**Background**

A consumer brand wants a robot vacuum with a docking station for homes with hard floors, rugs, pets and long hair. The robot vacuums and mops. The dock charges it, empties its dust, washes and dries its mops and refills its water, so the owner attends to it only every few weeks. A contract moulder with its own assembly lines will make it, 200,000 a year.

**Goals**

- Pass under furniture 110 mm off the floor and between chair legs 400 mm apart.
- Sweep out square corners and mop up to the skirting, on one side at least.
- Climb door sills of 15 mm.
- Reach at least 20 kPa of suction with the inlet shut.
- Clean for an hour on a charge.
- Store in the dock at least 3 l of clean water, 2.5 l of used water and 2 l of dust.
- Let the owner fill, empty and clean everything from the front or top, without tools, and clear hair by hand.

**Constraints**

- Dock with parked robot: at most 500 mm deep, 470 mm wide and 490 mm high.
- Robot and dock together: at most 16 kg, dry.
- Supply: 230 V, at most 1,100 W, through the brand's detachable lead with an IEC 60320 C13 connector.
- Indoor use at 5 to 40 °C, with wet floors, detergent and fine dust.
- Household appliance safety to IEC 60335-1 and 60335-2-2. No finger may reach mains parts or the dock's moving parts with anything removable taken out.
- Factory cost: at most €240 for the pair.
- The maker's presses fill moulds at up to 150 MPa. Assembly is by hand, with screwdrivers and small presses, so hoses and leads must be joined where they can be seen.

---

**What the loads are**

I allow 4.4 kg for the robot, or 43 N, and 10 kg for the dock. The worst drive case is the 15 mm sill. With 3.5 N on the caster, each wheel carries about 20 N. A wheel of 35 mm radius tips over the sill's edge on a lever of √(35² − 20²) = 29 mm, so it needs 0.57 N m. The dock must also carry up to 6.7 kg of water, with both tanks full.

**Why the robot backs in**

The mops sit at the robot's tail. If it drove in nose first, the washing basin would lie at the entry, and the wheels, 235 mm apart, would have to cross a basin 273 mm wide. Backing in, they stop at x = −39, and the basin begins at x = −5.5. Only the robot's tail, with the mops raised, passes over its kerb. The robot's nose then parks above the ramp, which keeps the depth to 453 mm.

**Bag in front, tanks behind**

Above the bay, the dust bag sits in a front drawer and two tanks stand side by side behind it, under top lids. The emptying motor with its muffler takes up 102 mm. Behind the bag it would make the dock 555 mm deep, and tanks cut to 3 l would win back only about 40 mm. It therefore stands beside the bag, which costs bag volume.

Both tanks come from one mould. Inside, a mean section of 242 cm² by 164 mm gives 4.0 l gross.

**A body 98 mm high**

A rotating lidar turret needs about 20 mm on top, making 118 mm against 110. I use two cameras and two solid-state lidars behind a front window, and a third lidar in the tail. The main board lies over the battery at the front, the dust bin in the middle, and the fan and water tank behind. Full water and wet mops would lighten the caster, so a 0.3 kg steel bar sits in the nose.

**Getting into the corner**

With the robot against two walls, a fixed side brush has its hub 100 mm from the corner, and its tufts reach 77 mm. The right brush therefore rides on a 39 mm arm that swings 75°, which brings the hub within 72 mm. A sprung detent clutch lets the arm fold at about 0.13 N m when it is knocked; its drive is rated for 0.09.

Fixed mop pads of 132 mm would end 41 mm inside the robot's side. The right pad swings 50° on a 56 mm arm and passes the side by 5 mm. Drag of 4 N on that arm needs 0.22 N m, and the drive gives 0.44.

**Rollers that shed hair**

One long roller with a bearing at each end gives hair nowhere to go. Two rollers held at their outer ends taper toward a 15 mm gap, where hair can leave. The price is overhang. At the 0.27 N m limit the floor pushes with 14 N, 42 mm out from the drive's face, which puts about 73 N on the nearer of two 685 bearings; the gear's teeth can add 18 N. Their static rating is about 280 N.

**The other drives**

- Wheels: three stages of 12 to 48 teeth give 64:1, 148 rpm and 0.54 m/s. They deliver 0.37 N m continuously and 0.7 at the limit, against 0.57 on the sill. The gear case is the suspension arm and drops the wheel 29 mm.
- Rollers: 10:1 gives 950 rpm and 0.064 N m, or 3.4 N at the vanes. A cam lifts the module 6 mm. Its 0.4 kg needs about 0.025 N m with friction, and the motor gives 0.045, or 0.18 for the short stroke, which also has to fold the suction boot.
- Mops: the pads share 8 N. Even at a friction of 1, 4 N at a mean radius of 46 mm needs 0.18 N m against 0.2. Each lift raises about 0.25 kg, or 2.5 N, with a 12 N screw.
- Side brushes: 0.01 N m on the left and 0.008 on the right give 0.13 and 0.10 N at the tufts. Whether that moves wet crumbs needs a test.

The cost aim decides the motors. In the robot, only the fan is brushless. Wheels and rollers share one type of brushed motor, one pinion and one cluster gear, both gears in moulded acetal.

**Air and dust**

A 44 mm impeller at 80,000 rpm has a tip speed of 184 m/s. At a pressure coefficient of 0.6, 1.2 × 184² × 0.6 gives 24 kPa; I size the pieces under suction for 25. The impeller is die-cast A380, balanced with its rotor.

The dock empties the bin sideways, through a 16 × 29 mm hole with a rubber flap, a straight tube and a duct up to the bag. With the drawer out, a liner covers the mains wiring, slots 6.6 mm high guard the motor, and a switch stops it.

**Shapes for the moulds**

At this volume nearly every piece is injection moulded: ABS for skins and tanks, flame-retardant grades near mains, glass-filled nylon for the gear cases of wheels and rollers. Walls are mostly about 2 mm in the robot and 3 to 3.5 mm in the dock, with draft along the draw. Flat seals are die cut, axles cold headed and contacts stamped.

Large round mouldings shrink differently, perhaps 1 mm across the robot. The ten screws of bumper strip and rear shell therefore pass radial slots open to the edge, which allow 0.55 mm each. The thin bumper strip is gated in the middle of its arc. I estimate 133 MPa to fill it, close to the press limit.

**Leads and hoses**

In the robot, leads leave the board's edges and run past the wheel wells, with loops at the pivots; hoses stay behind the bin. Most plugs that would do harm if swapped differ in series or number of ways. With the two-way plug of the roller motors, the charging lead could be swapped with theirs, put the dock's 20 V on the battery past its charger and set the pack on fire, so it has the three-way plug of that series, which nothing else on the main board uses. In robot and dock, sensors still share a smaller three-way plug, among them the cliff sensors and the drawer's safety switch; before release these need plugs of their own. In the dock, the dirty-water riser ends above the full mark, so nothing runs back.

**Building and servicing it**

Gear units are built aside. The chassis takes its floor sensors and drives first, from both sides, then main board, fan and water tank from above, and is closed with its skins. On the dock, pumps, heater, board and tank well go onto base and inner frame, and every hose is joined in the open before the shell comes down.

The owner lifts out bin, tanks and wash plate, pulls the drawer, and takes off roller guard, rollers, side brushes and mops by hand. Screws would put the side brushes out of reach without a tool, so each snaps over a bead that stands 0.3 mm out of the square on its drive.

**Check against the brief**

- Furniture and chair legs: met; 98 mm high of 110, 351 mm across, about 380 of 400 over the soft tufts while the brush arm swings.
- Corners and skirting: met on the right side only, where tufts and pad each reach about 5 mm past what is needed.
- Sill of 15 mm: to be tested. The drives' limit covers the wheels' torque, but a square edge asks for a friction of 29/20 = 1.4, more than plain rubber gives, so the tyres' lugs, 2.2 mm deep, must hook it, and the belly's drag on the sill comes on top. If they slip in the test, they must be made deeper.
- Suction: 24 kPa estimated, to be tested.
- One hour: 72 Wh allows a mean of 72 W. The fan alone can take 90 W, so this holds only at reduced suction; what the other drives leave for the fan has to be worked out, then tested.
- Clean water: met, about 3.4 l of 3 above the empty mark. Used water: met, about 3.0 l of 2.5 at the full mark. Weeks between visits: not shown; the water used per wash has to be worked out.
- Dust: missed; the bag holds 1.7 l, because the motor stands beside it. Before release, drawer, bag and dock must become 30 mm deeper, which over the bag's 172 × 115 mm adds 0.6 l and makes 2.3. The front moves out with them, and the new places of its mouth, the drawer's liner, the detergent cartridge and the status lamp over the parked robot have to be worked out.
- Access without tools: missed in part. Bin, tanks, drawer, rollers, mops and side brushes come out by hand, but the caster stays in. Before release, the caster must clip into its socket and its roller into the fork. A clip that lets the caster swivel has to be worked out, and so have springy arms for the roller's pin, as the fork's glass-filled nylon yields little. Whether the clips of brushes and caster hold on rugs has to be tested by then.
- Dock size: met, 453 × 425 × 440 mm of 500 × 470 × 490, and 483 mm deep with the larger bag. Mass: met, 14.4 kg of 16.
- Power: met at rated values, 1,075 W of 1,100, but missed at 1,125 W if the heater takes the 5% extra that its rating allows; it must be rated at 950 W. The heater takes 1,000 W and the 65 W supply draws about 75, and heater, dryer and emptying motor never run together. The C14 inlet takes the lead.
- Heat at 40 °C, detergent and fine dust: to be tested.
- Safety standards: to be tested, also for fingers with everything removable taken out.
- Cost: not costed; it must be, against €240, before release. Shared motors and gears and the single tank mould serve it.
- Making: open. A filling study must confirm the bumper strip's 133 MPa of 150, or it needs a second gate. The maker must be asked for machines to weld tanks, fan, dust duct, drawer front and brush clutch, and to balance rotors.

Weak spots that remain are the impeller, which depends on balancing every rotor, and the bumper strip's filling pressure.

The model doesn't yet include the changes needed before release: it still has the 453 mm deep dock with its 1.7 l bag, and caster and caster roller without the clips; heater and sensor plugs are unchanged too.

design.py (build123d, millimetres) builds the pieces and their assembly, and ends with product, the parts list, where each made piece names the folder of its shop programs. Its other words: bodies: what moves as one, the first standing still; joins: how the copies of a body hold; joints: a tree, each at 0 in the pose drawn; stops: copies that meet at the end of a range; couples: gears, screws, belts and cables; followers: pushed along until they touch; springs: their two ends; cables: drawn only; order: each copy with the way it comes from, and how far; show: about six seconds of the product at work; bends: pressed aside as the other moves; yearly: how many are made in a year; spec: the ratings, loads, sizes and flows of such a product; drives: what moves each axis. Part 1 of 5:

FILE: design.py
"""Vacuuming and mopping robot, parked in its washing dock.

The dock's pieces are drawn in the product's frame. The robot's are drawn in its own: the origin lies on its floor
midway between the wheels, the nose points to -x and its right side to +y.
"""

import math
from functools import cache

from build123d import *


DRAFT = 0.7  # degrees, on most moulded walls
WALL = 2.2
SCREW, SMALL_SCREW = 2.9, 2.2  # tapping screws, ISO 7049
PILOT = 0.8  # pilot hole over screw diameter
TIGHT, SNUG, PLAY, GLUE = 0.05, 0.03, 0.3, 0.12  # on the diameter: press fits, those in glass-filled nylon, running fits of mouldings, bonded seats
PIN = 3  # dowel pins, ISO 2338, and grooved pins, ISO 8741
SIDES = (-1, 1)  # the robot's left and right

# Dock: skin
DOCK_WIDTH, DOCK_DEPTH, DOCK_HEIGHT = 425, 453, 440
DOCK_BACK, DOCK_WAIST = 235, 50  # x of the back and of the widest line
DOCK_REACH, DOCK_LEAN, DOCK_BOW = 249, 60, 76  # the front, from the waist: at the floor, and what it loses over the height
SIDE_LEAN, BACK_LEAN = 5, 7
DOCK_SHOULDER = 240
PLAN_POWER, DOME_POWER = 3.5, 3.7  # 2 is an ellipse
SHELL_WALL, COVER_WALL, SHELL_FOOT, SEAM = 3.5, 3, 15, 0.6
MOUTH_FOOT, MOUTH_LEAN = -75, 35.5  # the plane that cuts the mouth: x at the shell's foot, degrees from upright
LID_FRONT, LID_FOOT, LID_CORNER = 18, 368, 14
PANEL_HALF, PANEL_FOOT, PANEL_HEAD, PANEL_CORNER = 149, 165, 302, 17.5
GRIP_FOOT, GRIP_DEPTH = 291, 7
SLOT_HALF, SLOT_HEAD = 35, 175.5
KEY_AT, KEY_D = (2, -96), 19
HINGE_X, HINGE_Z, HINGE_YS, LID_SWING = 223, 372.5, (34, 76), 78
KNUCKLE, CHEEK_AT, HINGE_PIN = 6.4, 5.5, 16  # each knuckle of a lid stands between two cheeks of the shell
HATCH_HALF, HATCH_HEAD, HATCH_X = 90, 150, 225
HATCH_SCREWS, INLET_X, INLET_AT = [(s * 70, 27) for s in SIDES], 230, (-62, 70)
HATCH_STAYS, STAY_X = [(s * 70, 140) for s in SIDES], 161  # the cover's upper screws go into lugs on the bay's roof

# Dock: floor and bay
PLATEAU, PLATEAU_EDGE, RAMP_LIP = 11, -42, 2
BASE_FLOOR, BASE_WALL = 3, 3
RAMP_FRONT = DOCK_BACK - DOCK_DEPTH
HUMP_HALF, HUMP_EDGE = 52, -171
TRACK_RIBS = range(-196, -82, 6)
BAY = [(179, 89.5, 42), (128.5, 131, 120)]  # the corners of its arch: y, z and radius
BAY_HALF, BAY_BACK, BAY_WALL = 181, 160, 3.2
BAY_ROOF = BAY[-1][1] + BAY_WALL
RAMP_SCREWS, RAMP_SEAT = [(-66, y) for y in (-150, -70, 70)], 1.85
FRAME_SCREWS, FRAME_RIBS = [(x, s * 191) for x in (15, 110) for s in SIDES], (-57, 48, 80, 140)
DUCT_X, DUCT_Y, DUCT_Z, DUCT_WALL = (-33, 1), (-183.7, -203.1), (198, 222), 1.7
NOZZLE_X, NOZZLE_Z, DUCT_SCREWS = (15, 44), (36.5, 78.5), [(8, 46), (8, 76)]
JETS, JET_DIP, SPOUT_Z, BEACON_Z = [(y, 23) for y in (-88, -52, 52, 88)], 30, 69, 86
KERB, DRAIN_X, DRAIN_Z, DRAIN_D, PROBE_AT = (2.4, 6), 147.2, 30, 19, (-34, 30)  # the kerb's width and height
DRYER_DUCT_X, DRYER_DUCT_Y, DRYER_DUCT_Z, BAY_GUIDE = 146, (32, 97), 34, 176.2
DOCK_CONTACT_X, DOCK_CONTACT_Z = 148, 72
GASKET, SQUEEZE, PORT_SEAL = 3, 0.85, (6, 1.5)  # foam gaskets; thickness and squeeze of the one that the robot backs onto

# Dock: inside
BOX_X, BOX_Y, BOX_Z, BOX_WALL = (-94, 13), (-143, 55), (167, 298), 3.2
DRAWER_SEAL, BOX_SLOTS = (5, 14, 0.6), [(14, -13.5), (19, -4.5), (19, 4.5), (14, 13.5)]  # thickness, width and oversize; half length and height of the guard's slots
BOX_FEET = [(x, y, BOX_Z[0] + z) for x, z in ((BOX_X[0] - 7, -1.8), (BOX_X[1] + 7, 1.2)) for y in (-75, 25)]
BLOWER_X, BLOWER_Z, BLOWER_LUGS, MUFFLER_LONG = -40, 232, [(-37, -44), (37, -44), (0, 57.5)], 92
BOTTLE_AT = (-114, 92, 150)
LINER_X, LINER_HALF, LINER_Z = -96, 153.5, BOX_FEET[0][2] - WALL
DRAWER_SWITCH, SWITCH_ANGLE, SWITCH_BOSS = (-131, 134), 160, 4.6  # it faces the inside of the shut front panel
WELL_X, WELL_HALF, WELL_FLOOR, WELL_RIM, WELL_WALL = (17, 199), 181, 217, 364.5, 3.5
WELL_LEGS, WELL_LEG_Z = [(x, s * 118) for x in (48, 140) for s in SIDES], 140
WELL_SCREWS, BULKHEAD_Z = [(x, s * y) for x, y in ((46, 184), (204, 100)) for s in SIDES], 424
TANK_LONG, TANK_WIDE, TANK_HIGH, TANK_CORNER, TANK_WALL, TANK_AT = 170, 174, 167, 75, 3.4, (108, 89.5)
TANK_PORTS, LEVEL_ZS = [(0, 0), (40, 0)], (234, 348)  # water and air; where the clean tank is empty and the dirty one full
COUPLING, COUPLING_SEAT, STANDPIPE, HANDLE = 15, 22, 157, (108, 20, 27)  # the handle's length, width and room for fingers
DOCK_BOARD_AT, DOCK_BOARD, DOCK_BOARD_HOLES = (70, -28, 142), (70, 100), [(x, y) for x in (-30, 30) for y in (-45, 45)]
DOCK_PLUGS = {  # JST series, ways, x, y, angle; leads that share a kind of plug bear each other's voltage
    "supply": ("VH", 2, -29, 22, 90), "key": ("ZH", 2, -31, 5, 90), "lamp": ("ZH", 3, -31, -8, 90), "relays": ("PH", 4, -31, -28, 90), "wash pump": ("XH", 2, 0, 45, 0),
    "air pump": ("PH", 2, 31, 32, 90), "valves": ("XH", 3, 31, 9, 90), "beacon": ("ZH", 4, 31, -4, 90), "contacts": ("XH", 2, 31, -17, 90), "detergent pump": ("PH", 2, 31, -31, 90),
    "clean level": ("PH", 3, -8, -45, 0), "dirty level": ("PH", 3, 14, 45, 0), "turbidity": ("PH", 3, 6, -45, 0), "basin": ("PH", 3, 31, 20.5, 90), "drawer": ("PH", 3, -31, 34.5, 90)}
UNIT_SEAT, BASE_SEAT, DRYER_SEAT = 142, 11, 45
DOCK_UNITS = {  # x, y, z of the foot, its angle, and the distance between its screws
    "Power supply": (-40, 0, UNIT_SEAT, 90, 112), "Relay module": (-118, -30, UNIT_SEAT, 90, 62), "Status lamp": (-143, 0, UNIT_SEAT, 90, 76), "Wash pump": (70, 55, UNIT_SEAT, 0, 72),
    "Air pump": (136, 52, UNIT_SEAT, 90, 56), "Valve block": (136, -4, UNIT_SEAT, 90, 38), "Detergent pump": (136, -56, UNIT_SEAT, 90, 46),
    "Dryer": (181, 62, DRYER_SEAT, 90, 92), "Water heater": (190, -118, BASE_SEAT, 90, 50), "Turbidity sensor": (200, 0, BASE_SEAT, 90, 38)}

# Robot: skin
ROBOT_X = -39
ROBOT_R, ROBOT_HEIGHT, SKIRT = 175.5, 98, 23
SKIN = [(175, 60), (173.5, 73), (169, 83), (160, 89.5), (146.5, 93)]
LIP, TOP_LID_R, TOP_LID_WALL, SHOULDER_SEAM = 90.4, 142.5, 2.6, 156
BUMPER_END, BUMPER_TRAVEL = 10, 3
RECESS_R, WINDOW_HALF, WINDOW_Z = 166, 52, (46, 79)
LENSES, LIDAR_ZS = [(s * 27.5, 71) for s in SIDES], (68, 53)
KEYPAD_AT, KEYPAD = (-101, -63), (16, 44)
STATUS_AT = (-101, 0)
BRUSH_X, BRUSH_Y, BRUSH_REACH = -102, 108, 78

# Robot: chassis
FLOOR, DECK, CLEARANCE = 25.5, 28, 12  # underside and top of the chassis plate; ground clearance
FRAME_Z = 86
RIM_SCREW_R, BUMPER_SCREWS, SHELL_SCREWS = 170.6, (95, 123, 165, 195, 237, 265), (-78, -40, 24, 78)
RIM_EDGE_R, RIM_SLOT = ROBOT_R - WALL - 0.4, (2.5, 0.4)  # the edge of chassis and bumper strip; the width of their screw slots, and how far these run in past the screws
BUMPER_PEGS = [(-5, s * 161) for s in SIDES]
BUMPER_SPRING_Y, BUMPER_SPRING_Z, BUMPER_SPRING_X = 56, 33, (-151, -133)
FRAME_POSTS = [(-63, -103), (-63, 103), (0, -117), (0, 117), (108, -37)]
LID_MAGNETS, MAGNET = [(-25, -122), (-25, 122), (122, 0)], (6, 3)
BATTERY_X, BATTERY = -89, (38, 136, 38)
WEIGHT_AT, WEIGHT, WEIGHT_HOLES = (-120, 0, 36), (16, 120, 20), [(0, s * 24) for s in SIDES]
BELLY_R, NOSE_RAMP, COVER_CUPS = 159, ((147, CLEARANCE), (165, 21)), [(x, s * y) for x, y in ((-50, 17), (-117, 38)) for s in SIDES]
BOARD_AT, BOARD, BOARD_HOLES = (-84, 0, 62), (78, 140), [(x, y) for x in (-18, 8) for y in (-58, 58)]
MAIN_PLUGS = {  # JST series, ways, x, y, angle; no sensor, speaker, computer or charging lead has the plug of a motor
    "left brush": ("PH", 2, -34, -62, 90), "keypad": ("ZH", 4, -34, -52, 90), "speaker": ("ZH", 2, -34, -41, 90), "left front cliff": ("PH", 3, -34, -31, 90),
    "carpet": ("PH", 3, -34, -21, 90), "left bumper": ("PH", 3, -34, -11, 90), "computer": ("PH", 7, -34, 4, 90), "right bumper": ("PH", 3, -34, 17, 90),
    "right front cliff": ("PH", 3, -34, 27, 90), "right brush": ("PH", 2, -34, 36, 90), "brush arm": ("PH", 6, -34, 49, 90),
    "pump": ("PH", 2, 34, -63, 90), "rear lidar": ("ZH", 4, 34, -53, 90), "left mop": ("PH", 4, 34, -41, 90), "left roller": ("XH", 2, 34, -30, 90),
    "roller lift": ("PH", 6, 34, -17, 90), "fan": ("VH", 4, 33, 0, 90), "charge": ("XH", 3, 34, 14, 90), "right roller": ("XH", 2, 34, 24, 90),
    "right mop": ("PH", 4, 34, 35, 90), "mop arm": ("PH", 6, 34, 49, 90), "battery": ("VH", 3, -5, -64, 0),
    "left wheel": ("XH", 6, 24, -57, 90), "right wheel": ("XH", 6, 24, 57, 90), "left drop": ("PH", 3, -22, -66, 0), "right drop": ("PH", 3, -22, 66, 0),
    "left side cliff": ("PH", 3, 12, -66, 0), "right side cliff": ("PH", 3, 12, 66, 0),
    "dock link": ("ZH", 4, 34, 63, 90), "water level": ("PH", 3, -5, 66, 0), "lift index": ("PH", 3, -34, 63, 90)}
BRACKET_X, BRACKET_Z, BRACKET_THICK, BRACKET_SCREWS, COMPUTER_SCREWS = -150, 44, 5, [(-135, s * 41) for s in SIDES], [(s * 27, 54) for s in SIDES]
CAMERA_SCREWS, LIDAR_SCREWS = [(-6.5, -6), (6.5, 6)], [(-12, 0), (12, 0)]
CASTER_X, CASTER_TRAIL, CASTER_D, SPIGOT = -132, 8, 20, 7
CONTACT_X, CONTACT_Y, CONTACT_Z, CONTACT_FACE = 163, 25, 24, 175.1
BIN_X, BIN_HALF, BIN_STEP, BIN_CORNER = (-4, 59), 62, (29, 55), 3
BIN_GRIP, BIN_CATCH = (4, 32), (38, 52)  # from and to, along each end of the bin
PORT_X, PORT_Z, PORT_ANGLE = (36, 52), (32, 61), -67.5  # the emptying hole in the bin's left end, and where its tube meets the flank
TUBE_WIDE, TUBE_HIGH, TUBE_SCREWS = 24, 37, [(-15.5, -14), (-15.5, -88)]
LINK_X, LINK_Z, LINK = 173.4, 72, (20, 8)  # the infrared link to the dock, in the tail
FAN_X, FAN_Z, FAN_EAR, FAN_EYE, FAN_SHAFT = 60.6, 58, (8, 34), 5.2, 3.175
WATER_X, WATER_Y, WATER_R, WATER_Z, WATER_SCREWS = 117, (-52, 40), 166, (34, 81), [(150, -57), (150, 45)]
WATER_OUTLET, WATER_OVERFLOW, WATER_VENT, WATER_SENSOR = (136, 41), (140, 73), (130, 20), (20, 71)
BUMPER_SENSORS, FLAG_X = [(-151, s * 22) for s in SIDES], (-169.2, -167.2)
DROP_SENSORS = [(-11, s * 161) for s in SIDES]  # each faces a wheel's gear cover, which sinks out of its sight as the wheel drops
SEAT = 34  # top of the low bosses
SENSORS_ABOVE = {  # x, y, z of the screw, and the way that the unit lies from it
    "Optical switch": [*((x, y, 32.5, 180) for x, y in BUMPER_SENSORS), *((x, y, SEAT, -90 * s) for (x, y), s in zip(DROP_SENSORS, SIDES)), (-60, 0, SEAT, 0)],
    "Speaker": [(-54, -64, SEAT, 90)], "Water pump": [(80, -39, SEAT, 0)], "Rear lidar": [(134, -76, SEAT, 0)]}
FLOOR_SENSORS = {  # they lie on the deck and look down through it: 25 ahead of the caster, and 24 ahead of and 37 outside each tyre
    "Cliff sensor": [(x, s * y, a) for x, y, a in ((-137.5, 33, 180), (-35.5, 155, 0)) for s in SIDES], "Carpet sensor": [(-119, -85, 120)]}

# Gears
MODULE, BACKLASH, SHIFT = 0.7, 0.1, 0.3
PINION, WHEEL, ROLLER_GEAR, BRUSH_GEAR, SWING_PINION, SWING_GEAR, SECTOR = 12, 48, 30, 28, 20, 44, 220
STAGE = MODULE * (PINION + WHEEL) / 2
MOTOR_SCREW, N20_SCREW, PLATE_SCREW = 8, 4.5, 14  # from the shaft: 385 motor, N20 motor, motor plate

# Wheels
WHEEL_D, WHEEL_WIDE, TRACK = 70, 19, 235
ARM, ARM_TILT, ARM_DROP = 3 * STAGE, 5.5, 28
ARM_Y = (TRACK + WHEEL_WIDE) / 2 + 1
PIVOT_X, PIVOT_Z = -ARM * math.cos(math.radians(ARM_TILT)), WHEEL_D / 2 + ARM * math.sin(math.radians(ARM_TILT))
CASE_DEEP, CASE_SCREWS = 16.5, [(-12.8, 0), (2.5 * STAGE, -18.3), (2.5 * STAGE, 18.3)]
CUP_D, CUP_KEY, SADDLE_YS = 32.8, 19, (98, 123)
LUG, LUG_LEAN, SPRING_Y, ANCHOR_X, WHEEL_SPRING_D = 29, 14, 140, 30, 7
WELL_END_X, ANCHOR_WEBS = 24, [(31.8, 58), (37.5, 42)]  # x and top of the webs that tie a spring's anchor to its wheel's well
CAP_SCREWS, CAP_Z = [(-74, 77), (-52, 77), (-91.5, 124)], 20

# Rollers
ROLLER_X, ROLLER_R, ROLLER_Y, ROLLER_LONG = -2, 18, 86, 78.5
VANE_R = (19.1, 18.4)  # the vanes are bent on the floor by what they stand over ROLLER_R
HOUSING_PIVOT, HOUSING_ARM_Y, HOUSING_LIFT = -56, 58, 6.5
DRIVE_LEAN, ROLLER_CASE_DEEP = 125, 12.2
ROLLER_STAGE = MODULE * (PINION + ROLLER_GEAR) / 2
EAR_R, EAR_ANGLE = 24.6, 80
GUARD_Z, LATCH_X, LATCH_Y, LATCH, GUARD_LIP = 4.5, 22.8, 42, (1.5, 10), (168, 6.9, 0.8)
GUARD_END, GUARD_BAR, GUARD_RIB = 3, 2.4, 4  # the widths of its cross bars at the ends and in the middle; the rib on the middle one
CHIMNEY_X, CHIMNEY_HALF, CHIMNEY_Z = (-1, 19), 24, 42.5
CAM_AT, CAM_R, CAM_THROW, CAM_Z = (-33, 0), 8, 1.25, 41
TAB_X = CAM_AT[0] - CAM_R + CAM_THROW

# Side brush arm
BRUSH_STAGE, BRUSH_ARM_ANGLE, BRUSH_ARM_SWING, BRUSH_PINION_ANGLE = MODULE * BRUSH_GEAR, 52, 75, 45
BRUSH_ARM_SCREWS, BRUSH_TUBE, BRUSH_GEAR_Z, SWING_GEAR_Z, SQUARE = [(BRUSH_STAGE / 2, 10.8), (1.5 * BRUSH_STAGE, -10.8)], 20.6, 15, 33.2, 5.2

# Mops
MOP_X, MOP_Y, PAD_D, MOP_LIFT, MOP_PRESS, LIFT_PITCH = 102, 68, 132, 10, 0.8, 0.5
MOP_ARM, MOP_ARM_ANGLE, MOP_ARM_SWING, MOP_LEFT_ANGLE = 56, -16.5, 50, 265
CARRIER_Z, TOWER_Z, GUIDES, LIFT_AT = 36.5, 48.5, [(12, -22), (12, 22)], (34, -25)
MOP_MOTOR_SCREWS, HEXAGON, GUIDE_BORE, GUIDE_LONG, MOP_SHAFT = [(x, y) for x in (-8, 25) for y in (-9, 9)], 9, 4.1, 22, 13.5

ADD, CUT, KEEP, TOOL = Mode.ADD, Mode.SUBTRACT, Mode.INTERSECT, Mode.PRIVATE


# ---------------------------------------------------------------- sketches and features

def polar(r, angle, at=(0, 0)):
    return at[0] + r * math.cos(math.radians(angle)), at[1] + r * math.sin(math.radians(angle))


def moved(points, at, angle=0):
    """Points of a piece that stands at `at`, turned by angle."""
    return [polar(y, angle + 90, polar(x, angle, at)) for x, y in points]


def both(points):
    return [(x, s * y) for s in SIDES for x, y in points]


def outline(*corners):
    """A polygon; a third number rounds its corner."""
    spots, ends, edges = [Vector(c[0], c[1]) for c in corners], [], []
    for k, corner in enumerate(corners):
        here, r = spots[k], corner[2] if len(corner) > 2 else 0
        back, on = (spots[k - 1] - here).normalized(), (spots[(k + 1) % len(spots)] - here).normalized()
        half = math.radians(back.get_angle(on)) / 2
        ends.append((here + back * (r / math.tan(half)), here + (back + on).normalized() * (r / math.sin(half) - r), here + on * (r / math.tan(half))) if r else (here, None, here))
    for k, (start, middle, end) in enumerate(ends):
        if (ends[k - 1][2] - start).length > 1e-6:
            edges.append(Edge.make_line(ends[k - 1][2], start))
        if middle is not None:
            edges.append(Edge.make_three_point_arc(start, middle, end))
    return Face(Wire(edges))


def rect(x0, x1, y0, y1, r=0):
    return outline((x0, y0, r), (x1, y0, r), (x1, y1, r), (x0, y1, r))


def disc(d, at=(0, 0)):
    return Pos(*at) * Face(Wire.make_circle(d / 2))


def discs(d, points):
    return [disc(d, at) for at in points]


def belt(*circles):
    """The outline round circles (x, y, r), given counter-clockwise."""
    pairs = list(zip(circles, circles[1:] + circles[:1]))
    normals = [math.degrees(math.atan2(b[1] - a[1], b[0] - a[0]) - math.acos((a[2] - b[2]) / math.dist(a[:2], b[:2]))) for a, b in pairs]
    edges = []
    for k, (a, b) in enumerate(pairs):
        turn = (normals[k] - normals[k - 1]) % 360
        edges.append(Edge.make_three_point_arc(*(polar(a[2], normals[k] - turn * f, a) for f in (1, 0.5, 0))))
        edges.append(Edge.make_line(polar(a[2], normals[k], a), polar(b[2], normals[k], b)))
    return Face(Wire(edges))


def flatted(d, over):
    """A round with one flat toward +y, as on a D shaft."""
    return (disc(d) - rect(-d, d, over - d / 2, d)).face()


def hexagon(across):
    return outline(*(polar(across / math.sqrt(3), a) for a in range(0, 360, 60)))


def arch(x0, x1, z0, z1, r):
    """A section that stands on z0, with draft and round shoulders."""
    lean = (z1 - z0) * math.tan(math.radians(DRAFT))
    return outline((x0, z0), (x1, z0), (x1 - lean, z1, r), (x0 + lean, z1, r))


def teeth(count, shift=0.0, turn=0.0, only=None):
    """Involute teeth at 20 degrees; the first lies at `turn` pitches from +x. `only` picks the teeth of a sector."""
    pitch, pressure = MODULE * count / 2, math.radians(20)
    base, tip, root = pitch * math.cos(pressure), pitch + MODULE * (1 + shift), pitch - MODULE * (1.25 - shift)
    involute = lambda a: math.tan(a) - a
    thick = MODULE * (math.pi / 2 + 2 * shift * math.tan(pressure)) - BACKLASH
    half = lambda r: math.degrees(thick / (2 * pitch) + involute(pressure) - involute(math.acos(min(base / r, 1))))
    foot = max(base, root)
    flank, edges, last = (foot, (2 * foot + tip) / 3, tip), [], None
    for k in only or range(count):
        at = (k + turn) * 360 / count
        up, down = [polar(r, at - half(r)) for r in flank], [polar(r, at + half(r)) for r in flank[::-1]]
        start, end = polar(root, at - half(foot)), polar(root, at + half(foot))
        edges += [Edge.make_line(last, start)] if last else []
        first = first if last else start
        edges += [Edge.make_three_point_arc(*up), Edge.make_line(up[2], down[0]), Edge.make_three_point_arc(*down)]
        edges += [Edge.make_line(start, up[0]), Edge.make_line(down[2], end)] if foot > root else []
        last = end
    edges += [Edge.make_line(last, (0, 0)), Edge.make_line((0, 0), first)] if only else [Edge.make_line(last, first)]
    return Face(Wire(edges))


def prism(sketch, z0, z1, mode=ADD, draft=DRAFT, plane=Plane.XY):
    """Extrudes a sketch, or a list of them, from z0 to z1; it narrows on the way by its draft."""
    way = plane.z_dir * math.copysign(1, z1 - z0)
    faces = [plane.offset(z0) * face for one in (sketch if isinstance(sketch, list) else [sketch]) for face in one.faces()]
    if not draft:
        return extrude(faces, abs(z1 - z0), way, mode=mode)
    solids = [extrude(face, abs(z1 - z0), way, mode=TOOL).solid() for face in faces]
    solids = [s.draft([f for f in s.faces() if abs(f.normal_at().dot(way)) < 0.5], Plane(plane.offset(z0).origin, z_dir=way), draft) for s in solids]
    return Part(solids) if mode == TOOL else add(solids, mode=mode)


def block(sketch, z0, z1, mode=ADD):
    return prism(sketch, z0, z1, mode, 0)


def along(sketch, x0, x1, mode=ADD, draft=0):
    """Extrudes a sketch of (y, z) along x."""
    return prism(sketch, x0, x1, mode, draft, Plane.YZ)


def across(sketch, y0, y1, mode=ADD, draft=0):
    """Extrudes a sketch of (x, z) along y."""
    return prism(sketch, -y0, -y1, mode, draft, Plane.XZ)


def turned(*corners, mode=ADD):
    """Revolves an outline of (r, z) about z."""
    return revolve(Plane.XZ * outline(*corners), Axis.Z, mode=mode)


def pilots(points, mouth, floor, screw=SCREW):
    block(discs(PILOT * screw, points), mouth, floor, CUT)


def holes(points, z0, z1, screw=SCREW):
    block(discs(screw + 0.4, points), z0, z1, CUT)


def bosses(points, root, top, screw=SCREW, depth=8.6):
    """Screw bosses with their pilot holes."""
    prism(discs(2.1 * screw + 0.025 * abs(top - root), points), root, top)
    pilots(points, top, top - math.copysign(depth, top - root), screw)


def pillars(points, underside, top):
    """Tall bosses, cored from below."""
    prism(discs(7 + 0.025 * (top - underside), points), underside + 1, top)
    prism(discs(3.6 + 0.025 * (top - underside), points), underside - 0.5, top - 10.4, CUT)
    pilots(points, top, top - 8.8)


def n20_holes(at, z0, z1, angle=0):
    """For the boss and the two M1.6 screws of an N20 gear motor."""
    block([disc(4.2, at), *discs(1.8, moved([(-N20_SCREW, 0), (N20_SCREW, 0)], at, angle))], z0, z1, CUT)


def d_bore(z0, z1):
    """For the 3 mm D shaft of an N20 gear motor."""
    block(flatted(3 - TIGHT, 2.5 - TIGHT), z0, z1, CUT)


# Places that follow from the sizes
BRUSH_PIVOT = polar(-2 * BRUSH_STAGE, BRUSH_ARM_ANGLE, (BRUSH_X, BRUSH_Y))
BRUSH_PINION_AT = polar(MODULE * (SWING_GEAR + SWING_PINION) / 2, BRUSH_PINION_ANGLE, BRUSH_PIVOT)
MOP_PIVOT = polar(-MOP_ARM, MOP_ARM_ANGLE, (MOP_X, MOP_Y))
MOP_PINION_AT = polar(MODULE * (SECTOR + SWING_PINION) / 2, MOP_ARM_ANGLE, MOP_PIVOT)
PLATE_MOTORS = {  # shaft, height of the motor's face, angle of the plate
    "roller lift": (CAM_AT, CAM_Z + 10, 90), "brush arm": (BRUSH_PINION_AT, SWING_GEAR_Z + 10, BRUSH_PINION_ANGLE + 90),
    "mop arm": (MOP_PINION_AT, DECK + 10.2, MOP_ARM_ANGLE + 90)}
PLATE_HOLES = [(-PLATE_SCREW, 0), (PLATE_SCREW, 0)]
LUG_AT = polar(LUG, 90 + LUG_LEAN, (PIVOT_X, PIVOT_Z))
KEY_STOPS = [PIVOT_Z + CUP_KEY * math.sin(math.radians(ARM_TILT + a)) + r for a, r in ((0, -2.45), (ARM_DROP, 2.45))]
ROLLER_EARS = [polar(EAR_R, s * EAR_ANGLE) for s in SIDES]
ROLLER_CASE_SCREW = (ROLLER_STAGE + STAGE + 12.3, 0)
TUBE_AT, PORT_AT = (sum(PORT_X) / 2, -BIN_HALF), polar(ROBOT_R, PORT_ANGLE)
TUBE_ANGLE = math.degrees(math.atan2(PORT_AT[0] - TUBE_AT[0], TUBE_AT[1] - PORT_AT[1]))
FLOOR_SCREWS = [p[:2] for places in FLOOR_SENSORS.values() for p in places]
FLOOR_EYES = [polar(11.5, a, (x, y)) for places in FLOOR_SENSORS.values() for x, y, a in places]
FAN_POSTS = [(FAN_X + FAN_EAR[0], s * FAN_EAR[1]) for s in SIDES]


def unit_screws(*names):
    return [p for x, y, _, angle, span in map(DOCK_UNITS.get, names) for p in moved([(-span / 2, 0), (span / 2, 0)], (x, y), angle)]


# ---------------------------------------------------------------- dock: skin

def dock_plan(z, inset=0.0, size=1.0, reach=None):
    """The dock's outline at the height z: a superellipse."""
    u = z / DOCK_HEIGHT
    front = (reach or DOCK_REACH - DOCK_LEAN * u - DOCK_BOW * u * u) - inset * (1 + 0.15 * u * u)
    back, side, points = DOCK_BACK - DOCK_WAIST - BACK_LEAN * u - inset, DOCK_WIDTH / 2 - SIDE_LEAN * u - inset, []
    for k in range(48):
        c, s = polar(1, k * 7.5)
        r = size / (abs(c) ** PLAN_POWER + abs(s) ** PLAN_POWER) ** (1 / PLAN_POWER)
        points.append(Vector(DOCK_WAIST + r * c * (back if c > 0 else front), r * s * side, z))
    return Wire([Edge.make_spline(points, periodic=True, parameters=list(range(49)))])


@cache
def dome(inset=0.0):
    """The dock's outer body, or what lies `inset` inside it."""
    rows = [(z - inset, 1) for z in range(0, DOCK_SHOULDER + 1, 24)]
    for angle in range(6, 79, 6):
        c, s = polar(1, angle)
        r = (c**DOME_POWER + s**DOME_POWER) ** (-1 / DOME_POWER)
        rows.append((DOCK_SHOULDER - inset + (DOCK_HEIGHT - DOCK_SHOULDER) * r * s, r * c))
    return Solid.make_loft([dock_plan(z, inset, size) for z, size in rows])


def mouth(back=0.0, foot=SHELL_FOOT):
    """All that lies below `foot` or before the plane of the mouth."""
    x = lambda z: MOUTH_FOOT + back - (z - SHELL_FOOT) * math.tan(math.radians(MOUTH_LEAN))
    return across(outline((x(foot), foot), (x(330), 330), (x(330), -60), (300, -60), (300, foot)), -290, 290, TOOL)


def lid_room(gap=0.0):
    """What the lids take of the dome."""
    x, z = LID_FRONT + gap, LID_FOOT + gap
    return across(outline((x, z, LID_CORNER - gap), (300, z), (300, 500), (x - 2, 500)), -290, 290, TOOL)


def panel_room(gap=0.0):
    """The front opening, a little wider toward the outside."""
    return along(rect(-PANEL_HALF + gap - 2, PANEL_HALF - gap + 2, PANEL_FOOT + gap - 2, PANEL_HEAD - gap + 2, PANEL_CORNER + 2 - gap), -280, -80, TOOL, DRAFT)


def hatch_room(gap=0.0):
    return along(rect(-HATCH_HALF + gap, HATCH_HALF - gap, -10, HATCH_HEAD - gap, 12), 290, 200, TOOL, DRAFT)


def make_dock_shell():
    with BuildPart() as shell:
        add(dome())
        ys = [s * y + t * CHEEK_AT for s in SIDES for y in HINGE_YS for t in SIDES]
        webs = prism([rect(205, 232, y - 2.5, y + 2.5) for y in ys], 318, 380, TOOL, 0.55)
        add([lid_room(), mouth()], mode=CUT)
        add(webs & across(outline((212, 320), (HINGE_X + 5, 320), (HINGE_X + 4, HINGE_Z + 4, 3.9), (HINGE_X - 4, HINGE_Z + 4, 3.9), (HINGE_X - 4.2, LID_FOOT - 0.5), (212, LID_FOOT - 0.5)), -100, 100, TOOL))  # cheeks of the hinges
        add(dome(SHELL_WALL), mode=CUT)
        tabs = [rect(x - 12, x + 12, y - math.copysign(5, y), math.copysign(210, y), 3) if x < DOCK_WAIST else rect(x - 4.5, 230, y - 12, y + 12, 3) for x, y in WELL_SCREWS]
        add(block(tabs, WELL_RIM, LID_FOOT, TOOL) & dome(SHELL_WALL / 2))  # screwed to the tank well: the dock hangs on these when it is lifted
        holes(WELL_SCREWS, WELL_RIM, LID_FOOT)
        add([panel_room(), hatch_room()], mode=CUT)
        block(disc(KEY_D + GLUE, KEY_AT), 420, 450, CUT)
        across(disc(PIN - TIGHT, (HINGE_X, HINGE_Z)), -100, 100, CUT)
    return shell.part


def lid_half(side):
    return lid_room(SEAM) & along(outline((side * 1.2, 360), (side * 290, 360), (side * 290, 500), (side * -0.3, 500)), -10, 300, TOOL)


def tank_lid(side):
    foot = LID_FOOT + SEAM
    with BuildPart() as lid:
        add(dome() & lid_half(side))
        ys = [side * y for y in HINGE_YS]
        webs = prism([rect(205, 240, y - KNUCKLE / 2, y + KNUCKLE / 2) for y in ys], foot, 380, TOOL)
        add(webs & across(outline((208, foot), (HINGE_X + 10, foot), (HINGE_X + 10, foot + 2.5), (HINGE_X + 2.5, HINGE_Z + 4, 3), (208, HINGE_Z + 4)), -100, 100, TOOL))  # knuckles with a stop tail
        add(dome(SHELL_WALL), mode=CUT)
        across(disc(PIN + 0.2, (HINGE_X, HINGE_Z)), -100, 100, CUT)
    return lid.part


def make_left_lid():
    return tank_lid(-1)


def make_right_lid():
    return tank_lid(1)


def stepped_dome(inset):
    """The dome with the grip strip above the front panel set back."""
    z = GRIP_FOOT - inset
    return dome(inset) - (across(outline((-200, z - 1), (-60, z + 1), (-60, 330), (-200, 330)), -190, 190, TOOL) - Pos(GRIP_DEPTH, 0, 0) * dome(inset))


def make_front_panel():
    with BuildPart() as panel:
        add(stepped_dome(0) & panel_room(SEAM * 1.5))
        add(stepped_dome(COVER_WALL), mode=CUT)
        webs = along([rect(y - 1.6, y + 1.6, 186, 275) for y in (-100, 20)], -165, DRAWER_X[0] + 3, TOOL, 0.55)
        add((webs & dome(1.2)) - drawer_body())  # welded to the drawer
        along(rect(-SLOT_HALF, SLOT_HALF, 150, SLOT_HEAD, 4), -180, -140, CUT, DRAFT)
    return panel.part


def make_status_window():
    with BuildPart() as window:
        along(rect(-SLOT_HALF - 6, SLOT_HALF + 6, PANEL_FOOT + 1.2, SLOT_HEAD + 6, 3), -150, -180, draft=DRAFT)
        add(dome(COVER_WALL + 0.05), mode=KEEP)
        add(dome(COVER_WALL + 1.7), mode=CUT)
    return window.part


def inlet_plan(grow=0.0):
    """The cut-out for a fused IEC 60320 C14 inlet, 27.5 x 32 in a 2 mm panel."""
    return Pos(*INLET_AT) * rect(-13.75 - grow, 13.75 + grow, -16 - grow, 16 + grow, 2 + grow / 2)


def make_rear_cover():
    with BuildPart() as cover:
        add(dome() & hatch_room(SEAM))
        add([dome(COVER_WALL), mouth(foot=SHELL_FOOT + 0.2)], mode=CUT)
        add(along(discs(11.4, HATCH_SCREWS), 240, HATCH_X, TOOL, DRAFT) & dome(1.2))
        along(discs(7.4, HATCH_SCREWS), 240, HATCH_X + 2.2, CUT, DRAFT)
        add(along(discs(13.4, HATCH_STAYS), 240, STAY_X, TOOL, DRAFT) & dome(1.2))
        along(discs(9.4, HATCH_STAYS), 240, STAY_X + 2.2, CUT, DRAFT)
        along(discs(SCREW + 0.4, HATCH_SCREWS + HATCH_STAYS), STAY_X, 240, CUT)
        along([rect(-20, 70, z, z + 3, 1.4) for z in range(52, 128, 8)], 220, 240, CUT)  # vents of the emptying motor and dryer
        add(along(inlet_plan(5.8), 236, INLET_X - 2, TOOL, DRAFT) & dome(1.2))  # the inlet lies sunk in
        along(inlet_plan(3), 236, INLET_X, CUT, DRAFT)
        along(inlet_plan(), 220, 240, CUT)
    return cover.part


# ---------------------------------------------------------------- dock: floor and bay

def ramp_height(x):
    return PLATEAU - (PLATEAU - RAMP_LIP) * (PLATEAU_EDGE - x) / (PLATEAU_EDGE - RAMP_FRONT)


def slope(drop=0.0):
    """All that lies under the ramp's and the plateau's top, less `drop`."""
    return across(outline((-240, ramp_height(-240) - drop), (PLATEAU_EDGE, PLATEAU - drop), (260, PLATEAU - drop), (260, -20), (-240, -20)), -260, 260, TOOL)


def basin(grow=0.0):
    """Two bowls for the pads, and the sump behind them."""
    x = ROBOT_X + MOP_X
    return (rect(x - 30 - grow, BAY_BACK - 3 + grow, -104 - grow, 104 + grow, 12 + grow) + disc(PAD_D + 5 + 2 * grow, (x, -MOP_Y)) + disc(PAD_D + 5 + 2 * grow, (x, MOP_Y))).face()


def plateau(inset=0.0):
    """The raised floor of the bay, or the room under it."""
    sides = prism(rect(MOUTH_FOOT - 9 - inset, BAY_BACK + 3 - inset, -BAY_HALF - 3.5 + inset, BAY_HALF + 3.5 - inset, 4), 1 - inset, 14, TOOL)
    return (sides & slope(inset)) - prism(basin(inset), 12, -9, TOOL)


def tub(inset=0.0):
    """The base's outside: it rounds under the shell."""
    return Solid.make_loft([dock_plan(z, inset + tuck) for z, tuck in ((inset, 4.5), (3 + inset * 0.7, 1.8), (8, 0.5), (SHELL_FOOT + inset, 0))], ruled=True)


def before_base(foot=-5):
    x = lambda z: MOUTH_FOOT + (z - 4) * math.tan(math.radians(DRAFT))
    return across(outline((-300, foot), (x(foot), foot), (x(30), 30), (-300, 30)), -250, 250, TOOL)


def make_dock_base():
    with BuildPart() as base:
        add(tub())
        add(tub(BASE_FLOOR), mode=CUT)
        add(plateau())
        add(plateau(BASE_WALL), mode=CUT)
        ribs = [rect(MOUTH_FOOT + 1, -8, s * y - 0.9, s * y + 0.9) for y in (45, TRACK / 2) for s in SIDES]
        add(prism(ribs, 10.5, 0, TOOL) & slope(1))
        prism(basin(KERB[0]) - basin(), PLATEAU, PLATEAU + KERB[1])  # the kerb stands as high as the pads' discs and catches what they throw
        bosses(FRAME_SCREWS + unit_screws("Water heater", "Turbidity sensor"), 2, BASE_SEAT)
        pillars(unit_screws("Dryer"), 0, DRYER_SEAT)
        top = HATCH_SCREWS[0][1] + 5
        prism([rect(HATCH_X - 4.4, HATCH_X + 0.3, y - 6, y + 6) for y, _ in HATCH_SCREWS], 2, top)  # posts of the rear cover, with their gussets
        gussets = prism([rect(HATCH_X - 22, HATCH_X - 2, y + s * 4.4 - 1.2, y + s * 4.4 + 1.2) for y, _ in HATCH_SCREWS for s in SIDES], 2, top, TOOL)
        add(gussets & across(outline((HATCH_X - 21, 2), (HATCH_X, 2), (HATCH_X, top - 1), (HATCH_X - 5, top - 1)), -90, 90, TOOL))
        along(discs(PILOT * SCREW, HATCH_SCREWS), 215, 230, CUT)
        prism([rect(x - 1.1, x + 1.1, s * 203, s * (DOCK_WIDTH / 2 - SHELL_WALL - 0.2)) for x in (35, 75) for s in SIDES], 2.4, SHELL_FOOT + 5)  # locate the shell
        prism(discs(6.6, RAMP_SCREWS), 8.4, RAMP_SEAT + 1.8)
        pilots(RAMP_SCREWS, 3, 8.9, SMALL_SCREW)
        add(before_base(), mode=CUT)
    return base.part


def ramp_body(inset=0.0):
    """The ramp's outside, or the room under it: the slope, the hump for the caster, and a kerb at each side."""
    x, foot = MOUTH_FOOT - 0.2 - inset, -1 - inset
    hump = across(outline((RAMP_FRONT + 2, RAMP_LIP - inset), (HUMP_EDGE, PLATEAU - 0.3 - inset), (HUMP_EDGE + 12, PLATEAU + 0.13 - inset), (x, ramp_height(x) - inset - 0.3), (x, foot), (RAMP_FRONT + 2, foot)), -99, 99, TOOL)
    hump &= along(outline((-HUMP_HALF - 24, foot), (HUMP_HALF + 24, foot), (HUMP_HALF, 12 - inset), (-HUMP_HALF, 12 - inset)), -240, 0, TOOL)
    kerbs = across(outline((-168, ramp_height(-168) - inset - 0.5), (x, SHELL_FOOT - inset), (x, foot), (-168, foot)), -260, 260, TOOL)
    kerbs -= along(outline((-BAY_HALF + 26, foot), (BAY_HALF - 26, foot), (BAY_HALF + 3, 16 - inset), (-BAY_HALF - 3, 16 - inset)), -240, 0, TOOL)
    rim = Solid.make_loft([dock_plan(z, inset + z / 20, reach=DOCK_WAIST - RAMP_FRONT) for z in (-inset, 16)])
    return (slope(inset) + hump + kerbs) & rim & across(outline((-260, -9), (x + 0.2, -9), (x - 0.2, 20), (-260, 20)), -260, 260, TOOL)


def make_ramp():
    with BuildPart() as ramp:
        add(ramp_body())
        add(ramp_body(BASE_WALL), mode=CUT)
        ribs = [rect(-190, MOUTH_FOOT - 1.5, y - 0.9, y + 0.9) for y in (-TRACK / 2, -20, 20, TRACK / 2)]
        add(prism(ribs, 12, 0, TOOL) & ramp_body(1.1))
        for side in SIDES:  # ribbed wheel tracks
            beads = [disc(1.6, (x, ramp_height(x) - 0.3)) for x in TRACK_RIBS]
            add(across(beads, side * 84, side * 152, TOOL) & Solid.make_loft([dock_plan(z, 14, reach=DOCK_WAIST - RAMP_FRONT) for z in (0, 16)]))
        block([rect(MOUTH_FOOT - 2, x + 5, y - 6.5, y + 6.5, 1) for x, y in RAMP_SCREWS], 0, 2)  # tongues under the base
        prism(discs(9, RAMP_SCREWS), 1.5, RAMP_SEAT + 1.8)
        block(discs(5.4, RAMP_SCREWS), -1, RAMP_SEAT, CUT)
        holes(RAMP_SCREWS, 0, 5, SMALL_SCREW)
    return ramp.part


def make_wash_plate():
    """Scrapers for both pads, and a comb round the drain that holds back hair and lint. It lifts out to be rinsed."""
    x, top, front, back = ROBOT_X + MOP_X, BASE_FLOOR + 2.4, DRAIN_X - 14, BAY_BACK - 3.5
    with BuildPart() as plate:
        block(disc(PAD_D + 4.2, (x, -MOP_Y)) + rect(x - 25, back, -24, 24, 3) + disc(PAD_D + 4.2, (x, MOP_Y)), BASE_FLOOR, top)
        block(rect(front + 3, back + 5, -13.5, 13.5, 2), BASE_FLOOR, top, CUT)
        scrapers = [Pos(x, s * MOP_Y) * Rot(Z=a) * rect(12, PAD_D / 2 - 1, -1, 1, 0.9) for s in SIDES for a in range(30, 360, 60)]
        prism(scrapers, top, PLATEAU)
        comb = [(front + 1.1, 3.4 * k) for k in range(-4, 5)] + both([(front + 1.1 + 3.4 * k, 15.3) for k in range(1, 7)])
        prism([Pos(*at) * rect(-1.1, 1.1, -1.1, 1.1) for at in comb], top, PLATEAU + KERB[1] - 1, draft=0.55)  # slits of 1.2
    return plate.part


def bay(grow=0.0):
    """The room for the robot, grown by part of its wall."""
    section = outline(*((s * y, *rest) for s in SIDES for y, *rest in [(BAY_HALF, 0), *BAY][::s]))
    section = Face(section.outer_wire().offset_2d(grow, Kind.INTERSECTION)) if grow else section
    back = across(outline((-220, -5), (BAY_BACK + grow + 0.2, -5), (BAY_BACK + grow - 1.8, 150), (-220, 150)), -220, 220, TOOL)
    return along(section, -200, 200, TOOL) & back


def back_wall_holes():
    """Jets, drain, water probe, refill spout, beacon, the ring lugs of the contacts and the dryer's slots."""
    seats = [*(Pos(*at) * flatted(6 + GLUE, 5.5 + GLUE) for at in JETS), disc(DRAIN_D + GLUE, (0, DRAIN_Z)), disc(9 + GLUE, PROBE_AT), disc(8 + GLUE, (0, SPOUT_Z)), disc(14 + GLUE, (0, BEACON_Z))]
    return [*seats, *discs(7, [(s * (CONTACT_Y - 9), DOCK_CONTACT_Z - 5) for s in SIDES]), *(rect(y, y + 26, 52, 60, 2) for y in (37, 66))]


def nozzle_section(inset=0.0):
    return rect(NOZZLE_X[0] + inset, NOZZLE_X[1] - inset, NOZZLE_Z[0] + inset, NOZZLE_Z[1] - inset, 5 - inset)


DOCK_CONTACT_SCREWS, DUCT_RIM = both([(DOCK_CONTACT_X, CONTACT_Y)]), DUCT_Y[1] + DUCT_WALL


def dryer_duct():
    """Leads the dryer's air down the back wall into the basin, under the raised pads."""
    x, (y0, y1) = DRYER_DUCT_X, DRYER_DUCT_Y
    return prism(rect(x, 170, y0, y1, 4), BAY_ROOF + 1, DRYER_DUCT_Z, TOOL, 0.55) - prism(rect(x + 2.8, 180, y0 + 2.8, y1 - 2.8, 2), DRYER_DUCT_Z, BAY_ROOF + 1, TOOL, 0.55)

def make_inner_frame():
    x, y, z = BOTTLE_AT
    with BuildPart() as frame:
        add(bay(BAY_WALL))
        add((mouth(3.2, -30) - mouth(-5, -40)) & dome(SHELL_WALL + PLAY))  # the face round the mouth
        block([rect(x - 7, x + 7, math.copysign(BAY_HALF, y), y + math.copysign(5, y), 2) for x, y in FRAME_SCREWS], PLATEAU, PLATEAU + 2.5)
        prism(rect(x - 17, x + 17, y - 35, y + 35, 6), 118, z + 5)  # stand of the detergent cartridge
        prism(rect(x - 14.4, x + 14.4, y - 32.4, y + 32.4, 4), z + 5, z, CUT)
        prism(rect(x - 14.8, x + 14.8, y - 32.8, y + 32.8, 4), 110, z - WALL, CUT)
        ribs = prism([rect(x - 2, x + 2, -200, 200) for x in FRAME_RIBS], PLATEAU, WELL_LEG_Z, TOOL, 0.55)  # they carry the full tanks
        add(ribs & along(outline(*((s * y, z) for s in SIDES for y, z in [(195, 0), (193, 96), (146, WELL_LEG_Z - 1)][::s])), -99, 160, TOOL))
        for *at, top in BOX_FEET:
            pillars([at], BAY_ROOF - BAY_WALL, LINER_Z if at[0] < 0 else top)
        prism([rect(STAY_X - 6, STAY_X, y - 8, y + 8, 1) for y, _ in HATCH_STAYS], BAY_ROOF - 1, HATCH_STAYS[0][1] + 5)  # lugs for the rear cover
        along(discs(PILOT * SCREW, HATCH_STAYS), STAY_X - 7, STAY_X + 1, CUT)
        across(discs(7, DUCT_SCREWS), -170, DUCT_RIM + 2.2, draft=DRAFT)  # bosses for the dust duct
        across(discs(PILOT * SCREW, DUCT_SCREWS), DUCT_RIM + 2.2, DUCT_RIM + 11, CUT)
        bosses(WELL_LEGS, 124, WELL_LEG_Z, depth=10)
        bosses(unit_screws(*(name for name, unit in DOCK_UNITS.items() if unit[2] == UNIT_SEAT)) + moved(DOCK_BOARD_HOLES, DOCK_BOARD_AT), BAY_ROOF - 1, UNIT_SEAT)
        add([bay(), mouth(0, PLATEAU)], mode=CUT)
        block([rect(-100, MOUTH_FOOT + 12, s * (BAY_HALF + 4), s * 230) for s in SIDES], 0, SHELL_FOOT + 0.3, CUT)
        guides = prism([rect(ROBOT_X - 1.9, ROBOT_X + 1.9, s * BAY_GUIDE, s * 185) for s in SIDES], 100, PLATEAU, TOOL, 0.55)  # centre the robot
        add([guides & bay(BAY_WALL / 2), dryer_duct() & bay(BAY_WALL / 2)])
        prism(discs(9, DOCK_CONTACT_SCREWS), BAY_ROOF - 1, DOCK_CONTACT_Z)  # the contacts hang from these, far above the basin
        prism(discs(5, DOCK_CONTACT_SCREWS), BAY_ROOF + 0.5, DOCK_CONTACT_Z + 11.6, CUT)
        pilots(DOCK_CONTACT_SCREWS, DOCK_CONTACT_Z, DOCK_CONTACT_Z + 10)
        across(nozzle_section(-PLAY), -190, -165, CUT, DRAFT)
        holes(FRAME_SCREWS, 0, 20)
        along(back_wall_holes(), BAY_BACK - 6, BAY_BACK + 6, CUT)
    return frame.part


JET_MOUTH = (0, -1.3, -7)


def jet_body():
    """Its seat has a flat on top, which keeps the orifice pointing down."""
    with BuildPart() as jet:
        turned((0, -7), (2.8, -7), (3.3, -1.6), (4.5, -1.6), (4.5, 0), (3, 0), (2.96, 3), (2.2, 3.5), (2, 11), (1.2, 11), (1, -5), (0, -5))
        prism(rect(-4, 4, 2.45, 4), 4, 0, CUT)
    return jet.part


def make_jet():
    """It shoots under the pad's edge, where the scrapers throw the water up against the pad's face."""
    with BuildPart() as jet:
        add(jet_body())
        prism(disc(1), -0.5, 3.2, CUT, 0, Plane(JET_MOUTH, z_dir=(0, *polar(1, 90 - JET_DIP))))
    return jet.part


def contact(foot, rise, wide, thick, hole):
    """A strip bent square: the foot lies on z = 0 toward -x, the outside of the leaf at x = 0."""
    with BuildPart() as strip:
        across(outline((-foot, 0), (0, 0, 3 * thick), (0, rise), (-thick, rise), (-thick, thick, 2 * thick), (-foot, thick)), -wide / 2, wide / 2)
        block(disc(hole, (5 - foot, 0)), -1, 2, CUT)
    return strip.part


DOCK_CONTACT = (DOCK_CONTACT_X - ROBOT_X - CONTACT_FACE + 5, 30, 9, 0.5, 3.2)
ROBOT_CONTACT = (CONTACT_FACE - CONTACT_X + 5, 17.5, 12, 0.5, 2.5)


def make_dock_contact():
    return contact(*DOCK_CONTACT)


# ---------------------------------------------------------------- dock: dust and water

def duct_side(inset=0.0):
    """The riser's outline in x and z: from the nozzle at the robot's left flank up to the bag."""
    (a, b), (c, d), slant = NOZZLE_X, DUCT_X, inset * 0.3
    return outline((a + inset, NOZZLE_Z[0] + inset, 5 - inset), (b - inset, NOZZLE_Z[0] + inset, 5 - inset), (b - inset, 118 - slant, 30), (d - inset, 186 - slant, 20),
                   (d - inset, DUCT_Z[1] - inset, 5 - inset), (c + inset, DUCT_Z[1] - inset, 5 - inset), (c + inset, 178 + slant, 30), (a + inset, 106 + slant, 20))


def spigot_section(inset=0.0):
    return rect(DUCT_X[0] + inset, DUCT_X[1] - inset, DUCT_Z[0] + inset, DUCT_Z[1] - inset, 5 - inset)


def before_nozzle():
    """All that lies on the robot's side of the nozzle's face."""
    return block(Pos(ROBOT_X, 0) * Rot(Z=PORT_ANGLE) * rect(100, NOZZLE_R, -40, 40), 20, 100, TOOL)


NOZZLE_R, SPIGOT_END = ROBOT_R - 0.3 + PORT_SEAL[0] - PORT_SEAL[1], BOX_Y[0] - 2 - GASKET + SQUEEZE


def make_dust_duct():
    """16 x 25 clear at its narrowest: more than the bin's inlet lets in."""
    floor = DUCT_Y[0]
    with BuildPart() as duct:
        across(duct_side(), DUCT_RIM, floor, draft=DRAFT)
        across(nozzle_section(0.3), floor, -150, draft=DRAFT)
        across(spigot_section(0.3), floor, SPIGOT_END, draft=DRAFT)
        across([belt((x, z, 4.5), (x + 6, z, 4.49)) for x, z in DUCT_SCREWS], DUCT_RIM, DUCT_RIM + 2.2)
        across(duct_side(DUCT_WALL), DUCT_RIM, floor - DUCT_WALL, CUT, DRAFT)
        across(nozzle_section(3), floor - DUCT_WALL, -150, CUT, DRAFT)
        across(spigot_section(2.3), floor - DUCT_WALL, SPIGOT_END, CUT, DRAFT)
        across(discs(SCREW + 0.4, DUCT_SCREWS), DUCT_RIM, DUCT_RIM + 3, CUT)
        add(before_nozzle(), mode=CUT)
    return duct.part


def make_duct_cover():
    with BuildPart() as cover:
        across(duct_side(), DUCT_Y[1], DUCT_RIM)
        across(duct_side(DUCT_WALL + 0.15) - duct_side(DUCT_WALL + 1.35), DUCT_RIM, DUCT_RIM + 1)  # locates it in the duct
    return cover.part


def box_section(inset=0.0):
    return rect(BOX_Y[0] + inset, BOX_Y[1] - inset, BOX_Z[0] + inset, BOX_Z[1] - inset, 4.5 - inset)


BLOWER_SCREWS = [(BLOWER_X + x, BLOWER_Z + z) for x, z in BLOWER_LUGS]
BLOWER_Y, LINTEL_Z = BOX_Y[1] + 7, 332


def guard_slots():
    """They keep fingers from the emptying motor while the drawer is out."""
    return [Pos(BLOWER_X, BLOWER_Z + z) * rect(-half, half, -3.3, 3.3, 3.2) for half, z in BOX_SLOTS]


def make_bag_box():
    (x0, x1), (y0, y1) = BOX_X, BOX_Y
    with BuildPart() as box:
        along(box_section(), x0, x1, draft=0.55)
        along(outline((y0 + 5, BOX_Z[1] - 2), (y1 - 5, BOX_Z[1] - 2), (y1 - 5, LINTEL_Z, 3), (-75, LINTEL_Z, 20), (y0 + 5, BOX_Z[1] + 10, 3)), x0, x0 + 2.4)  # shuts the gap under the dome
        across(discs(6.6, BLOWER_SCREWS), y1 - 2, BLOWER_Y, draft=DRAFT)
        across(disc(46, (BLOWER_X, BLOWER_Z)), y1 - 2, BLOWER_Y - 3.4, draft=DRAFT)  # squeezes the damper by 15%
        across(rect(*DUCT_X, *DUCT_Z, 2), y0 + 2, y0 - 2)
        along(box_section(BOX_WALL), x0, x1 - BOX_WALL, CUT, 0.55)
        across(disc(41, (BLOWER_X, BLOWER_Z)), BLOWER_Y, y1 - 1.2, CUT, DRAFT)
        across(guard_slots(), y1, y1 - 6, CUT)
        across(discs(PILOT * SCREW, BLOWER_SCREWS), BLOWER_Y, y1 - 2.4, CUT)
        across(rect(DUCT_X[0] + 2, DUCT_X[1] - 2, DUCT_Z[0] + 2, DUCT_Z[1] - 2, 1), y0 - 2, y0 + 6, CUT, DRAFT)
        for x, y, z in BOX_FEET:  # feet, slotted along the draw
            way = math.copysign(1, x)
            along(rect(y - 7, y + 7, z - 0.1, z + 2.9), x - 9 * way, x + 5 * way, draft=DRAFT)
            if way < 0:
                along(rect(y - 6.9, y + 6.9, z - 0.07, z + 2.8), x0, x0 + 16, draft=DRAFT)
            block(rect(x - 1.7 * way, x + 9 * way, y - 1.7, y + 1.7, 1.6), z - 1, z + 3, CUT)
    return box.part


def liner_body(inset=0.0):
    return prism(rect(-220, LINER_X - inset, inset - LINER_HALF, LINER_HALF - inset, 4 - inset), LINER_Z + inset, 360, TOOL, -0.55)


def liner_gaps():
    """For the bag box, and for the detergent's hose."""
    y = BOTTLE_AT[1]
    return along([outline((BOX_Y[0], LINER_Z + WALL), (BOX_Y[1], LINER_Z + WALL), (BOX_Y[1] + 2, 370), (BOX_Y[0] - 2, 370)), outline((y - 3, 255), (y + 3, 255), (y + 4.2, 370), (y - 4.2, 370))], LINER_X - 4, LINER_X + 4, TOOL)


def make_drawer_liner():
    """Floor and walls between the shell's opening and the bag box: with the drawer out, no finger reaches the mains wiring."""
    (x, y, _), lamp, top = BOTTLE_AT, DOCK_UNITS["Status lamp"], LINER_Z + WALL
    with BuildPart() as liner:
        add(liner_body())
        add([liner_body(WALL), liner_gaps()], mode=CUT)
        add(dome(SHELL_WALL + 0.6), mode=KEEP)
        bosses([DRAWER_SWITCH], top, top + SWITCH_BOSS, SMALL_SCREW, 5.8)
        plug = Pos(*DRAWER_SWITCH) * rect(-1.5, 7.5, 7, 12.5, 1)
        block([rect(x - 13.6, x + 13.6, y - 32.6, y + 32.6, 5), Pos(*lamp[:2]) * rect(-4.5, 4.5, -32.5, 32.5, 3), plug], LINER_Z, top, CUT)  # cartridge, lamp, the switch's plug
        holes([at[:2] for at in BOX_FEET[:2]], LINER_Z, top)
    return liner.part


DRAWER_X, DRAWER_Y, DRAWER_Z = (BOX_X[0] + DRAWER_SEAL[0], BOX_X[1] - BOX_WALL), (BOX_Y[0] + 4.5, BOX_Y[1] - 4.5), (BOX_Z[0] + 4.4, BOX_Z[1] - 4.5)


def drawer_body():
    return prism(rect(*DRAWER_X, *DRAWER_Y, 5), DRAWER_Z[1], DRAWER_Z[0], TOOL, 0.55)
